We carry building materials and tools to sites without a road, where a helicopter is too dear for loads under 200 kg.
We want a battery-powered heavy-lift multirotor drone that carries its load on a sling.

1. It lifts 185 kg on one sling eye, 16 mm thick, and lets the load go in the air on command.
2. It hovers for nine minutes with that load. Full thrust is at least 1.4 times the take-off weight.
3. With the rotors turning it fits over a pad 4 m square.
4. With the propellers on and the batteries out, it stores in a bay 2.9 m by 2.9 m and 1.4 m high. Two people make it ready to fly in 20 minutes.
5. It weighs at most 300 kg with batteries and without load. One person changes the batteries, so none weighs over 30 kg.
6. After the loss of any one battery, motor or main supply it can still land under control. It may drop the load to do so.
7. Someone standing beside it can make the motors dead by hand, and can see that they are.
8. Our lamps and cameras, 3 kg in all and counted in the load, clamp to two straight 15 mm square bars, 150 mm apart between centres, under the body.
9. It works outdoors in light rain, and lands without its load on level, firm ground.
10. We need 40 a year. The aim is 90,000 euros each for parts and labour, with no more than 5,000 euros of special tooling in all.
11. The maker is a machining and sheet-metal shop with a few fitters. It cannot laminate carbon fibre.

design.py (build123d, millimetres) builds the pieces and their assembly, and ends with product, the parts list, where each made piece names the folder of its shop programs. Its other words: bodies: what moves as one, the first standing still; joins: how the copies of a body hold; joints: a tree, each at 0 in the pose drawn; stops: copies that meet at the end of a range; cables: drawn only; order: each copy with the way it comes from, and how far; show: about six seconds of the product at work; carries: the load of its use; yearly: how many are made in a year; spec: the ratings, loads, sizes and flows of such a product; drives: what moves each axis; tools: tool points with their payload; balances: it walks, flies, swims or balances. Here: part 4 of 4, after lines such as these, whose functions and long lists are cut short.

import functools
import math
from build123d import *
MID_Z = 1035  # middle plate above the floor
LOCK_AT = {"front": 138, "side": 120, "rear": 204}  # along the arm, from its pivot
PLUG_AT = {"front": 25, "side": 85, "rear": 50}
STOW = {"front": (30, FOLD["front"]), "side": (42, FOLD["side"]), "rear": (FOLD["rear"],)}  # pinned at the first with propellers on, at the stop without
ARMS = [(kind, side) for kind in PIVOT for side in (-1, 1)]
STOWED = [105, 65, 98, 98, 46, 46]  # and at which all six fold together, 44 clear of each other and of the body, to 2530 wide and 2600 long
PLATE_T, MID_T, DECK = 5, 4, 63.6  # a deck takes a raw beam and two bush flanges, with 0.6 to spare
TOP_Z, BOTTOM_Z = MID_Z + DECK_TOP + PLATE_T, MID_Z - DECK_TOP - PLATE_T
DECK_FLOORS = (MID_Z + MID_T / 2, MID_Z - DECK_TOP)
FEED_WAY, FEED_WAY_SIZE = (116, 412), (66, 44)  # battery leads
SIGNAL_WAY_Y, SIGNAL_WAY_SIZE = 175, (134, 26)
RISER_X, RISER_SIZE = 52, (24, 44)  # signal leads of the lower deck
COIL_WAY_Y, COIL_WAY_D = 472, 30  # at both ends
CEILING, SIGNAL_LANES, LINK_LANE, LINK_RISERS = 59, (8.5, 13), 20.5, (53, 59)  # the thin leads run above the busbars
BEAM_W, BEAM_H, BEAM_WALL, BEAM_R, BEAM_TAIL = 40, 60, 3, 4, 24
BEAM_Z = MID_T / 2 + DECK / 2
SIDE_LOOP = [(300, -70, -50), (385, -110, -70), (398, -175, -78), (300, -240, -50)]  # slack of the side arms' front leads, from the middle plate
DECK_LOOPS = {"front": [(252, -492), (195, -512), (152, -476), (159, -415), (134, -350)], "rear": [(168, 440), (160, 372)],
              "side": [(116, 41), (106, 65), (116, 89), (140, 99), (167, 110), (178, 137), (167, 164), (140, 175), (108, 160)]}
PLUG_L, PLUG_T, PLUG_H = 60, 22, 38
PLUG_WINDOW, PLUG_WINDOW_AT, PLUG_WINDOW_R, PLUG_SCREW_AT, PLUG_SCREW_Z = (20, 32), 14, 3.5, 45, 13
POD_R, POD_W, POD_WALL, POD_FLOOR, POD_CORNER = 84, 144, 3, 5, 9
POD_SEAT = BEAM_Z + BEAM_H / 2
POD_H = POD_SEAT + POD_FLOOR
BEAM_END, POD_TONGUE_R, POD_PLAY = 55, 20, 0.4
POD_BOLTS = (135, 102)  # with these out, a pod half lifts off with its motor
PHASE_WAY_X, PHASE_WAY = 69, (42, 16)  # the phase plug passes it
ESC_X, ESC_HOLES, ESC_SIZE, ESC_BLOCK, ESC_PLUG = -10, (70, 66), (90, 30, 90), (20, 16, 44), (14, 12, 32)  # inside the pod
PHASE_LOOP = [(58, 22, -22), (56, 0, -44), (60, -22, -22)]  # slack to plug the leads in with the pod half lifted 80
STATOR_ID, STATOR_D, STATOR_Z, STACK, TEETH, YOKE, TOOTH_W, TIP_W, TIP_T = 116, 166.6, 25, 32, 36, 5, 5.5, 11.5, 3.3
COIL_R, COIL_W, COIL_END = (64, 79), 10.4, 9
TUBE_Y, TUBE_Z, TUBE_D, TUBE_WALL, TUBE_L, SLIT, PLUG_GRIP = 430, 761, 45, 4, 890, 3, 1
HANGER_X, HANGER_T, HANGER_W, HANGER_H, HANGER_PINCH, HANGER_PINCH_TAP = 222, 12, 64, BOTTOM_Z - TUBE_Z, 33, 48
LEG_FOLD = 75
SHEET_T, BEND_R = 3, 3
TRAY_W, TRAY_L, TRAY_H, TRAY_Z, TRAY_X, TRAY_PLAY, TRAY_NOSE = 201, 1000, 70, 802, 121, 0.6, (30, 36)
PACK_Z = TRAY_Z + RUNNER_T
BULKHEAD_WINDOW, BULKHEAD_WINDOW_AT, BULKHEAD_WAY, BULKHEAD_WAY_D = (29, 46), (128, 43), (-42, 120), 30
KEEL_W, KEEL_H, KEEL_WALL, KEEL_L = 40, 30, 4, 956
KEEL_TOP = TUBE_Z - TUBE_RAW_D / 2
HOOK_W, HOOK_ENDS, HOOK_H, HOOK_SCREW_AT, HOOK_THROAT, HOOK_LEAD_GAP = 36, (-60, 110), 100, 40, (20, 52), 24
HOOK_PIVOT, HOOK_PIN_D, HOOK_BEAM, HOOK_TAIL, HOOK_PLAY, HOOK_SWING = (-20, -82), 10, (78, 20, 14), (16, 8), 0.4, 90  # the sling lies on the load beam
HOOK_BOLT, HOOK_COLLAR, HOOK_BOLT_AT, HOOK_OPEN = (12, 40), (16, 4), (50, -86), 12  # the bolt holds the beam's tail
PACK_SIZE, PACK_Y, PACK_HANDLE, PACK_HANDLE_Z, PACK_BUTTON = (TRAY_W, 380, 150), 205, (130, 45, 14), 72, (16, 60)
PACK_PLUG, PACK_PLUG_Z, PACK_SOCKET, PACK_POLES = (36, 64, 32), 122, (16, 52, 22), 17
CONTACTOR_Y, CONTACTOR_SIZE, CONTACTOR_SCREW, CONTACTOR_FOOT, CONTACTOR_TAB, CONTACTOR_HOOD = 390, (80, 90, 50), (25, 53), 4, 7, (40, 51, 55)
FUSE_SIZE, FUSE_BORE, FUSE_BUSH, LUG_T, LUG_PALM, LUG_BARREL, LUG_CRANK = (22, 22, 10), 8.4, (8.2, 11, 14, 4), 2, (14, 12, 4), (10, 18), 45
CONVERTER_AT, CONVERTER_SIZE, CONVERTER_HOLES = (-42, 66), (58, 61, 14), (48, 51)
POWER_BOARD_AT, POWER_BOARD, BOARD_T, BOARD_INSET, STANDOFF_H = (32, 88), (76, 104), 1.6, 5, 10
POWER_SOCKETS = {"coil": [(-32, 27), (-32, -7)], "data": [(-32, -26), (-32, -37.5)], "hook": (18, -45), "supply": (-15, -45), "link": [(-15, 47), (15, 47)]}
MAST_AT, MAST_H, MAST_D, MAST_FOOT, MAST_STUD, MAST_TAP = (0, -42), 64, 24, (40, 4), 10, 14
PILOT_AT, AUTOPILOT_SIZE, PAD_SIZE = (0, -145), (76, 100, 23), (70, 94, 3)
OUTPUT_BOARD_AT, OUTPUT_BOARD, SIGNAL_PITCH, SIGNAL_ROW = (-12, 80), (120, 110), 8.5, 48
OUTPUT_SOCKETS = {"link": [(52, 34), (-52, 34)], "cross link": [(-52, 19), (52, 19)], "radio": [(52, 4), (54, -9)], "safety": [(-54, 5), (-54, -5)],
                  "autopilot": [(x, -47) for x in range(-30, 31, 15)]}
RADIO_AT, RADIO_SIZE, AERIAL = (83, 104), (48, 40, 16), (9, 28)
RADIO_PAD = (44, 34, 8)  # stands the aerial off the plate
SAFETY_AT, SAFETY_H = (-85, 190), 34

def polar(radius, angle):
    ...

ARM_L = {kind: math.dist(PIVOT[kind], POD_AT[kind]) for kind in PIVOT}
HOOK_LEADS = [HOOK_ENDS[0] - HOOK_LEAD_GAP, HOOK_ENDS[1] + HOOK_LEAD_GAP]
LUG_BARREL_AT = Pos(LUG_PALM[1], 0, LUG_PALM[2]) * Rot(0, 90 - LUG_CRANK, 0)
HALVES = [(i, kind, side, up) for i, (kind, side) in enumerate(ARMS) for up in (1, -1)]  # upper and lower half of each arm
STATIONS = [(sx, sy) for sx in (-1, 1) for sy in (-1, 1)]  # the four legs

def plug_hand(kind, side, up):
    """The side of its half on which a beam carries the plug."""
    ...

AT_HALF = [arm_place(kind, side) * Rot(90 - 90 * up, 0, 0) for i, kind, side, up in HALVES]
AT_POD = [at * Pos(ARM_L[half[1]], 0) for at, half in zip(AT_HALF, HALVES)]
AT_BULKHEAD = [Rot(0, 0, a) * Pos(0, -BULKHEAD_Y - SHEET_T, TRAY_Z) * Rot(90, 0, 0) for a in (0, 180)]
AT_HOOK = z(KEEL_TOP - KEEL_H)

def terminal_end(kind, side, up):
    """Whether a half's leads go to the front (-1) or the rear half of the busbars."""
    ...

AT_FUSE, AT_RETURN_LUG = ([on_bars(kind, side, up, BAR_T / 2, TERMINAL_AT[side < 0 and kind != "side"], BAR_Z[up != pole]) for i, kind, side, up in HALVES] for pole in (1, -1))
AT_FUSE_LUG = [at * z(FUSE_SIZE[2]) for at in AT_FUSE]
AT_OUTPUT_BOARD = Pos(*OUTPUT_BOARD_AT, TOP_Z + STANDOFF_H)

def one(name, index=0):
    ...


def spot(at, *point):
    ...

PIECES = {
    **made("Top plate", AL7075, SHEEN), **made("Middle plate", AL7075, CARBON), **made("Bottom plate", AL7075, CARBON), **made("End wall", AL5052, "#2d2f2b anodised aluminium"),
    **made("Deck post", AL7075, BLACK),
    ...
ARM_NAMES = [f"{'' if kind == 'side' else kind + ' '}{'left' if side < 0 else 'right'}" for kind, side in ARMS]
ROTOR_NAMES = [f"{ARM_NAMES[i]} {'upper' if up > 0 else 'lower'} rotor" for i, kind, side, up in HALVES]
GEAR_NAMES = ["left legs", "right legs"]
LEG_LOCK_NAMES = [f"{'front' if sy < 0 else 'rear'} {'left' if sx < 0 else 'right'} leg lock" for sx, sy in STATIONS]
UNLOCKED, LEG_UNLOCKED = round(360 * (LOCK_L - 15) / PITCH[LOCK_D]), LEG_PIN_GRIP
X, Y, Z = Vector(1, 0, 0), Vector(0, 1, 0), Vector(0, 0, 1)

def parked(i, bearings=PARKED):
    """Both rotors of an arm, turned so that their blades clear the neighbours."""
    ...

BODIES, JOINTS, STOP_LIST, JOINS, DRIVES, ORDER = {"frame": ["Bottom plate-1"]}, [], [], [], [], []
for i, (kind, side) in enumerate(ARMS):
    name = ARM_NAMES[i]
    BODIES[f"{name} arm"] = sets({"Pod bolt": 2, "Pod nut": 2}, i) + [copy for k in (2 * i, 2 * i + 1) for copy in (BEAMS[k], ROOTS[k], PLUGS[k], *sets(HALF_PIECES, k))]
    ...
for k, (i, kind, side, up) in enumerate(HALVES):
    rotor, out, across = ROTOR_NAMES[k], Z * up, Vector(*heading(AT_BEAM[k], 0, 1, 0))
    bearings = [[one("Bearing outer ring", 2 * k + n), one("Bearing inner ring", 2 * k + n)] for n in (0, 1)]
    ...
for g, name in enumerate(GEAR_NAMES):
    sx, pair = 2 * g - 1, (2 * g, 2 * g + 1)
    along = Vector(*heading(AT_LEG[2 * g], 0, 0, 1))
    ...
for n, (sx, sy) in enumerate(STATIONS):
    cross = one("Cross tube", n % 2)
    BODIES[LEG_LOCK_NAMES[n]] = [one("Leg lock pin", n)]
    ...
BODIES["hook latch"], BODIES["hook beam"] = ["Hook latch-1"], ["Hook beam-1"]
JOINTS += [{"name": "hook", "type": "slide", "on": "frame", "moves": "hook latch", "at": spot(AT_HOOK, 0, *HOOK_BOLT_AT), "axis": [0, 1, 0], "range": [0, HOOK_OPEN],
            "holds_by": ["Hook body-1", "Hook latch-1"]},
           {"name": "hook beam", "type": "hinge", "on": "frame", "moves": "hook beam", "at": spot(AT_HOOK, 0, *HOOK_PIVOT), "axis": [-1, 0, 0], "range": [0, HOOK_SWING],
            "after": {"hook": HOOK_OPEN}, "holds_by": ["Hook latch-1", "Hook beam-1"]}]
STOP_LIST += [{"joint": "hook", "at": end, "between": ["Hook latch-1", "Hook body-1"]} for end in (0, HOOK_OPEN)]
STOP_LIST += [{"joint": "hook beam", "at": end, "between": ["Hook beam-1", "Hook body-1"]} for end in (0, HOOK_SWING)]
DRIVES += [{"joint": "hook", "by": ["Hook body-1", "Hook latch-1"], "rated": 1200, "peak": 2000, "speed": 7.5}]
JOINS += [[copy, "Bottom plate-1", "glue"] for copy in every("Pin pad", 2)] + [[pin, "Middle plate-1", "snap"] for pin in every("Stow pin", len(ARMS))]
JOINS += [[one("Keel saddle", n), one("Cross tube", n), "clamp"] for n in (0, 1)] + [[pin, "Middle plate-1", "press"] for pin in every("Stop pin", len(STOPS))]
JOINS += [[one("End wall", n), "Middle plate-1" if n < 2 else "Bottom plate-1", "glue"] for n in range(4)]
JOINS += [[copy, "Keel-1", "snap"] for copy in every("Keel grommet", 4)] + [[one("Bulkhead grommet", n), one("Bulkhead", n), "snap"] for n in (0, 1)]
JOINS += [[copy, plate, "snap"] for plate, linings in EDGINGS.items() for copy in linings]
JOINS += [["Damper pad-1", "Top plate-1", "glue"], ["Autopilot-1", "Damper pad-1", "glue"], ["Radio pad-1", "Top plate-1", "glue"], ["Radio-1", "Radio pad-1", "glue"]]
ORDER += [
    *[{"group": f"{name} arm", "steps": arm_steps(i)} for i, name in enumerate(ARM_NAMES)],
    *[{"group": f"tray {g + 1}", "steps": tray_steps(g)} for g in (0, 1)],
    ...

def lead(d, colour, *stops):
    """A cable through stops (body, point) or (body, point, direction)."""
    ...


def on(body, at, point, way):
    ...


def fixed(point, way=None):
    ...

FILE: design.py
def signal_socket(k):
    """Left arms to the left; the upper deck takes the middle six sockets, the lower deck the outer ones."""
    i, kind, side, up = HALVES[k]
    return side * SIGNAL_PITCH * (0.5 + i // 2 + 3 * (up < 0)), SIGNAL_ROW


def up_to_board(x, socket, height=36):
    """Through the top plate's slot and over to a socket of the output board."""
    end = spot(AT_OUTPUT_BOARD, *socket, BOARD_T)
    over = Vector(end[0] - x, end[1] - SIGNAL_WAY_Y)
    return [fixed((x, SIGNAL_WAY_Y, TOP_Z + 8), Z), fixed(((x + end[0]) / 2, (SIGNAL_WAY_Y + end[1]) / 2, TOP_Z + height), over), fixed(end, -Z)]


def signal_route(k, level):
    """From the end of an arm's slack loop to its throttle socket."""
    i, kind, side, up = HALVES[k]
    high, x, riser = DECK_FLOORS[up < 0] + CEILING, signal_socket(k)[0], side * (RISER_X + 5 * (i // 2 - 1))
    rise_at, y = x if up > 0 else riser, SIGNAL_WAY_Y
    if terminal_end(kind, side, up) < 0:
        lane = side * SIGNAL_LANES[i // 2]
        stops = [fixed((side * 52, -70, level)), fixed((lane, -20, high - 5), Y), fixed((lane, 60, high), Y), fixed((rise_at, y - 14, high), Y)]
        stops += [fixed((riser, y, high + 14), Z)] * (up < 0)
    else:
        y += (10 + 2 * up) * (1 if kind == "rear" else -1)
        stops = [fixed((rise_at + side * 22, y, level), X * -side)] + [fixed((riser, y, level + 22), Z)] * (up < 0)
    return stops + [fixed((riser, y, DECK_FLOORS[0] + 25), Z)] * (up < 0) + up_to_board(x, signal_socket(k))


def arm_leads(k):
    i, kind, side, up = HALVES[k]
    arm, at, pod, hand, length = f"{ARM_NAMES[i]} arm", AT_HALF[k], AT_POD[k], plug_hand(kind, side, up), ARM_L[kind]
    floor, lane, block_y, leads = DECK_FLOORS[up < 0], 12.3, POD_W / 2 - POD_WALL - ESC_SIZE[1] - ESC_BLOCK[1] / 2, []
    for n in (-1, 0, 1):  # motor phases
        slack = [on(arm, pod, (x + 7 * n, y, h), way) for (x, y, h), way in zip(PHASE_LOOP, (-Z, -Y, Z))]
        leads += [lead(7, "black", on(arm, pod, (ESC_X + 30 + ESC_PLUG[0], block_y, 10 + 9 * n), X), *slack, on(arm, pod, (PHASE_WAY_X - 1, 9 * n, POD_SEAT - 8), Z),
                       on(arm, pod, (PHASE_WAY_X - 1, 9 * n, POD_H + STATOR_Z - COIL_END - 1), Z))]
    way = terminal_end(kind, side, up)
    ends = [on("frame", lugs[k] * LUG_BARREL_AT, (0, 0, LUG_BARREL[1]), -Z) for lugs in (AT_FUSE_LUG, AT_RETURN_LUG)] + [None]
    for d, colour, rise, end in zip((9, 9, 4), ("#3a0d0d", "black", "black"), (*(4, -6)[::up], 12), ends):
        h = BEAM_Z + rise
        leads += [lead(d, colour, on(arm, at, (PLUG_AT[kind] + PLUG_WINDOW_AT + PLUG_WINDOW[0] / 2, hand * lane, h), X), on(arm, at, (LOCK_AT[kind] + 30, hand * lane, h), X),
                       on(arm, at, (length - POD_BOLTS[0] - 40, lane, h), X), on(arm, at, (length - BEAM_END, lane, h), X), on(arm, pod, (ESC_X + 10, block_y, 17 + rise), X))]
        level, plug_x, loop = floor + DECK / 2 + rise, PLUG_AT[kind], DECK_LOOPS[kind]
        if kind == "side" and way < 0:
            loop = [] if end else [(105, -62)]
        elif kind != "side" and not end:
            loop = loop + [(108, way * 192)]
        stops = [on(arm, at, (plug_x, hand * (BEAM_W + PLUG_T) / 2, BEAM_Z + up * rise), -X), *[fixed((side * x, y, level)) for x, y in loop]]
        if not loop:
            stops = [on(arm, at, (plug_x + PLUG_L, hand * (BEAM_W + PLUG_T) / 2, BEAM_Z + up * rise), X),
                     *[fixed((side * x, ahead, MID_Z + drop + rise)) for x, ahead, drop in SIDE_LOOP], fixed((side * 170, -240, level))]
        if end:
            x, y = (110, way * 308) if kind != "side" else (68, 156) if way > 0 else (108, -200)
            leads += [lead(d, colour, *stops, fixed((side * x, y, end[1][2])), end)]
        else:
            leads += [lead(d, colour, *stops, *signal_route(k, level))]
    return leads


def box_way(n):
    """The n-th of the nine leads in a bulkhead's grommet."""
    return Vector(BULKHEAD_WAY) + Vector(polar(7.5, 40 * n))


def from_box(end, socket, n):
    """From a socket of the front (0) or rear (1) power board out through its bulkhead."""
    at, start, way = AT_BULKHEAD[end], Vector(POWER_BOARD_AT) + Vector(socket), box_way(n)
    return [on("frame", at, (start.X, start.Y, STANDOFF_H + BOARD_T), Z), on("frame", at, (*tuple((start + way) / 2)[:2], 31), way - start), on("frame", at, (way.X, way.Y, -SHEET_T), -Z)]


def pack_loop(n, offset, height, gap_height):
    """From a pack's plug, in a loop that lets it be pulled and hung aside, and in through the gap beside the hanger."""
    (sx, sy), hood = STATIONS[n], TRAY_X + PACK_SIZE[0] / 2 + PACK_PLUG[0]
    out, start, gap = sx * (hood + 60 + offset), PACK_Y - offset, FEED_WAY[1] + offset
    return [fixed((sx * hood, sy * start, height), X * sx), fixed((out, sy * (start + 60), height), Y * sy), fixed((out, sy * (gap - 60), gap_height), Y * sy),
            fixed((sx * HANGER_X, sy * gap, gap_height), X * -sx)]


def backward(stops):
    return [(body, point, -Vector(*way)) for body, point, way in stops[::-1]]


def pack_leads(n):
    (sx, sy), plug_z, leads = STATIONS[n], PACK_Z + PACK_PLUG_Z, []
    end, floor, lane = n % 2, DECK_FLOORS[sx < 0], 6 * sx
    for pole, colour in ((-1, "#3a0d0d"), (1, "black")):  # to the contactor
        y = sy * (FEED_WAY[1] + pole * PACK_POLES / 2)
        if sx < 0:
            risers = [fixed((-FEED_WAY[0], y, BOTTOM_Z + 2), (1, 0, 1))]
        else:
            risers = [fixed((FEED_WAY[0] + 14, y, BOTTOM_Z + 2), (-0.4, 0, 1)), fixed((FEED_WAY[0] - 12, y, MID_Z), (-0.6, 0, 1))]
        leads += [lead(14, colour, *pack_loop(n, pole * PACK_POLES / 2, plug_z + 5, plug_z - 14), *risers, fixed((sx * CONTACTOR_SIZE[0] / 2, y, floor + 32), X * -sx))]
    at, way = AT_BULKHEAD[end], box_way(5 + n // 2)
    feed = [on("frame", at, (way.X, way.Y, -SHEET_T), Z), on("frame", at, (way.X, CONVERTER_AT[1] + CONVERTER_SIZE[1] / 2, 9), -Y)]
    for offset, last in ((-3, feed), (3, backward(from_box(end, POWER_SOCKETS["data"][n // 2], 4 + 3 * (n // 2))))):  # fused feed of the converter; CAN
        behind = fixed((last[0][1][0] + 60 * sx, sy * (TUBE_Y + 15 + offset), plug_z - 25))
        leads += [lead(4, "black", *pack_loop(n, offset, plug_z - 10, plug_z - 35), behind, *last)]
    climb = [fixed((lane, sy * COIL_WAY_Y, BOTTOM_Z), Z), fixed((lane, sy * COIL_WAY_Y, floor + 6), Z), fixed((lane, sy * (CONTACTOR_Y + CONTACTOR_SIZE[1] / 2), floor + 28), Y * -sy)]
    return leads + [lead(4, "#5a1410", *from_box(end, POWER_SOCKETS["coil"][n // 2], 8 * (n // 2)), *climb)]


def box_leads(end):
    """Converter to power board; from there one lead to the hook, and two links, one to each side of the output board."""
    at, sy, high, supply = AT_BULKHEAD[end], 2 * end - 1, DECK_FLOORS[0] + CEILING, Vector(POWER_BOARD_AT) + Vector(POWER_SOCKETS["supply"])
    way, hook_y, keel_bottom = sy * (COIL_WAY_Y + 7), HOOK_LEADS[end], KEEL_TOP - KEEL_H
    leads = [lead(5, "black", on("frame", at, (CONVERTER_AT[0] + 12, supply.Y, CONVERTER_SIZE[2]), Z), on("frame", at, ((CONVERTER_AT[0] + 12 + supply.X) / 2, supply.Y, 31), X),
                  on("frame", at, (supply.X, supply.Y, STANDOFF_H + BOARD_T), -Z)),
             lead(4, "black", *from_box(end, POWER_SOCKETS["hook"], 3), fixed((12 * sy, 462 * sy, 860)), fixed((0, 400 * sy, 812)), fixed((0, hook_y + 56 * sy, 785), Y * -sy),
                  fixed((0, hook_y, KEEL_TOP + 5), -Z), fixed((0, hook_y, keel_bottom), -Z), fixed((0, HOOK_ENDS[end], keel_bottom - HOOK_LEAD_GAP), Y * -sy))]
    for n, name in enumerate(("link", "cross link")):
        socket = OUTPUT_SOCKETS[name][end]
        side = math.copysign(1, socket[0])
        x, lane = side * LINK_RISERS[end], side * LINK_LANE
        leads += [lead(4, "black", *from_box(end, POWER_SOCKETS["link"][n], 2 - n), fixed((3 * side, way, BOTTOM_Z), Z), fixed((3 * side, way, MID_Z + 10), Z),
                       fixed((lane, 435 * sy, high), Y * -sy), fixed((lane, SIGNAL_WAY_Y + 100 * sy, high), Y * -sy), fixed((x, SIGNAL_WAY_Y + 14 * sy, high), Y * -sy),
                       *up_to_board(x, socket, 39 + 5 * n))]
    return leads

def frame_leads():
    board = {name: [spot(AT_OUTPUT_BOARD, *socket, BOARD_T) for socket in OUTPUT_SOCKETS[name]] for name in ("autopilot", "radio", "safety")}
    pilot_back, pilot_z = PILOT_AT[1] + AUTOPILOT_SIZE[1] / 2 - 2, TOP_Z + 14
    radio_front, radio_z = RADIO_AT[1] - RADIO_SIZE[1] / 2, TOP_Z + RADIO_PAD[2] + RADIO_SIZE[2] / 2
    return [
        *[cable for n in range(len(STATIONS)) for cable in pack_leads(n)], *box_leads(0), *box_leads(1),
        *[lead(4, "black", fixed(socket, Z), fixed(((socket[0] + x) / 2, 10, TOP_Z + 32), -Y), fixed((x, MAST_AT[1], pilot_z + 3), -Y), fixed((0.8 * x, pilot_back, pilot_z), -Y))
          for socket, x in zip(board["autopilot"], (-28, -22, -16, 16, 28))],
        *[lead(4 - n, "black", fixed(socket, Z), fixed((56 + 10 * n, 62 - 14 * n, TOP_Z + 32), (1, -0.4, 0)), fixed((RADIO_AT[0] - 6 + 14 * n, radio_front, radio_z), Y))
          for n, socket in enumerate(board["radio"])],
        *[lead(3, "black", fixed(socket, Z), fixed((-76 - 5 * n, 125, TOP_Z + 28 + 4 * n), (-0.3, 1, 0)), fixed((SAFETY_AT[0] + 2 - 4 * n, SAFETY_AT[1] - 9, TOP_Z + 4), Y))
          for n, socket in enumerate(board["safety"])],
        lead(4, "black", fixed((22, MAST_AT[1], TOP_Z + MAST_H), -Z), fixed((18, pilot_back, pilot_z + 4), -Y))]


RUN_UP = {name: 1440 for name in ROTOR_NAMES}

product = {
    "name": "Heavy-lift coaxial multirotor",
    "yearly": 40,
    "pieces": PIECES,
    "bodies": BODIES,
    "joins": JOINS,
    "joints": JOINTS,
    "stops": STOP_LIST,
    # At 3500 rpm a rotor asks 45 N m and lifts 690 N, a pair 1180 N: 1.58 times the 458 kg at take-off. Hovering so, it asks 28.5 of its rated 32 N m.
    # 3500 rpm are 73 V of back EMF; the packs give 78 V at the windings under that load.
    "drives": DRIVES,
    "tools": [{"on": "Hook beam-1", "at": spot(AT_HOOK, 0, 0, HOOK_PIVOT[1] + HOOK_BEAM[1] / 2), "payload_kg": 185}],
    "balances": True,
    # Bus A, upper deck: 91.2 V (104.4 full), 620 A in a loaded hover, 1440 A peak, from the two right packs, each by its plug, 70 mm2 leads and its own two-pole contactor.
    # Bus B, lower deck: the same from the two left packs. A feeds the six upper motors, B the six lower ones.
    # Each motor: 200 A fuse and return lug, 25 mm2 pair to the arm plug, on inside the beam to its speed controller, three phase leads; 240 A peak, for seconds.
    # Each speed controller: a signal pair from its socket on the output board, through the same arm plug. No encoders or brakes: it senses and brakes by the windings.
    # 12 V flight, 5 A, twice: the converter in each box is fed by the two packs at its end, through their power buttons and the 2 A fuses in their plugs.
    # Each goes by its link and a 3 A fuse to the output board, and carries the 1.4 A of all avionics and coils alone if the other fails.
    # 12 V run, 1.5 A, twice: one from each flight rail, through its own fuse, plug and pole of the safety switch, to both boxes. Each contactor has a channel of its own
    # on a power board, fed from both by diodes and a 0.5 A fuse, so one fault opens one contactor at most. The autopilot then shifts thrust to the bus that has two packs:
    # 480 A a pack at most, 34 N m a motor, for the landing. If a whole box is lost the load is dropped, and each bus's one pack gives 300 A.
    # 12 V payload, 5 A, twice: each converter's second output feeds only the hook, by a 3 A fuse and a lead of supply, ground and signal. Either opens it.
    # 5 V: a regulator of 2 A on each link feeds only its input of the autopilot, and through it the puck. The radio (2 A), the upper deck's buffer and the lower deck's
    # (0.1 A each) have a regulator and a 0.5 A fuse each, on both flight rails; so a short in one leaves the rest, and a lost buffer leaves a rotor on every arm.
    # Packs: each reports voltage, current, charge and temperature by CAN, over its power board and link, to the autopilot, which warns, lands, and corrects the compass.
    # Compass: in the puck on the mast, over the busbars' middle, where they carry no current in a level hover.
    # Start: pin pulled, the autopilot's permit (all packs within 1 V, so 27 A between two; throttles shut; both run and cut lines tested), then a fresh closing of the
    # radio's arming contact. Each contactor precharges, and closes a second after its monitor contact says that the bus is up.
    # Stop: the pin put back breaks both run rails, and so every coil; a broken wire or loose plug can only do the same to its own rail. The radio's two cut contacts, on
    # two leads and both shut for 0.1 s, reset every channel. Either way it stays off until the next start. Water must bridge both cut lines with 1 kOhm to trip them;
    # the output board's sockets are sealed and both boards are coated. Four red lamps on the contactors' mirror contacts are to show a live bus, or a broken wire.
    "cables": [cable for k in range(len(HALVES)) for cable in arm_leads(k)] + frame_leads(),
    "order": ORDER,
    "show": [{"move": {**{name: 720 for name in ROTOR_NAMES}, "hook": HOOK_OPEN}, "seconds": 2, "steady": True},
             {"move": {**RUN_UP, "hook beam": HOOK_SWING}, "seconds": 2, "steady": True},
             {"move": {joint: RUN_UP[joint] + angle for i in range(len(ARMS)) for joint, angle in parked(i, STOWED).items()}, "seconds": 0.7},
             {"move": {**{f"{name} lock": UNLOCKED for name in ARM_NAMES}, **{name: LEG_UNLOCKED for name in LEG_LOCK_NAMES}}, "seconds": 0.7},
             {"move": {**{f"{name} fold": STOW[kind][0] for name, (kind, side) in zip(ARM_NAMES, ARMS)}, **{f"{name} fold": LEG_FOLD for name in GEAR_NAMES}}, "seconds": 2}],
    "carries": [{"on": ["Hook beam-1"], "newtons": 1815}],
    "spec": {"grams": 273000, "volts": 100, "watts": 113000, "run_hours": 0.15,
             "loads": [{"on": one("Motor bell", 6), "newtons": 690, "way": [0, 0, 1]}, *[{"on": one("Motor base", k), "newtons": 1180, "way": [0, 0, 1]} for k in (3, 7, 11)]]},
}
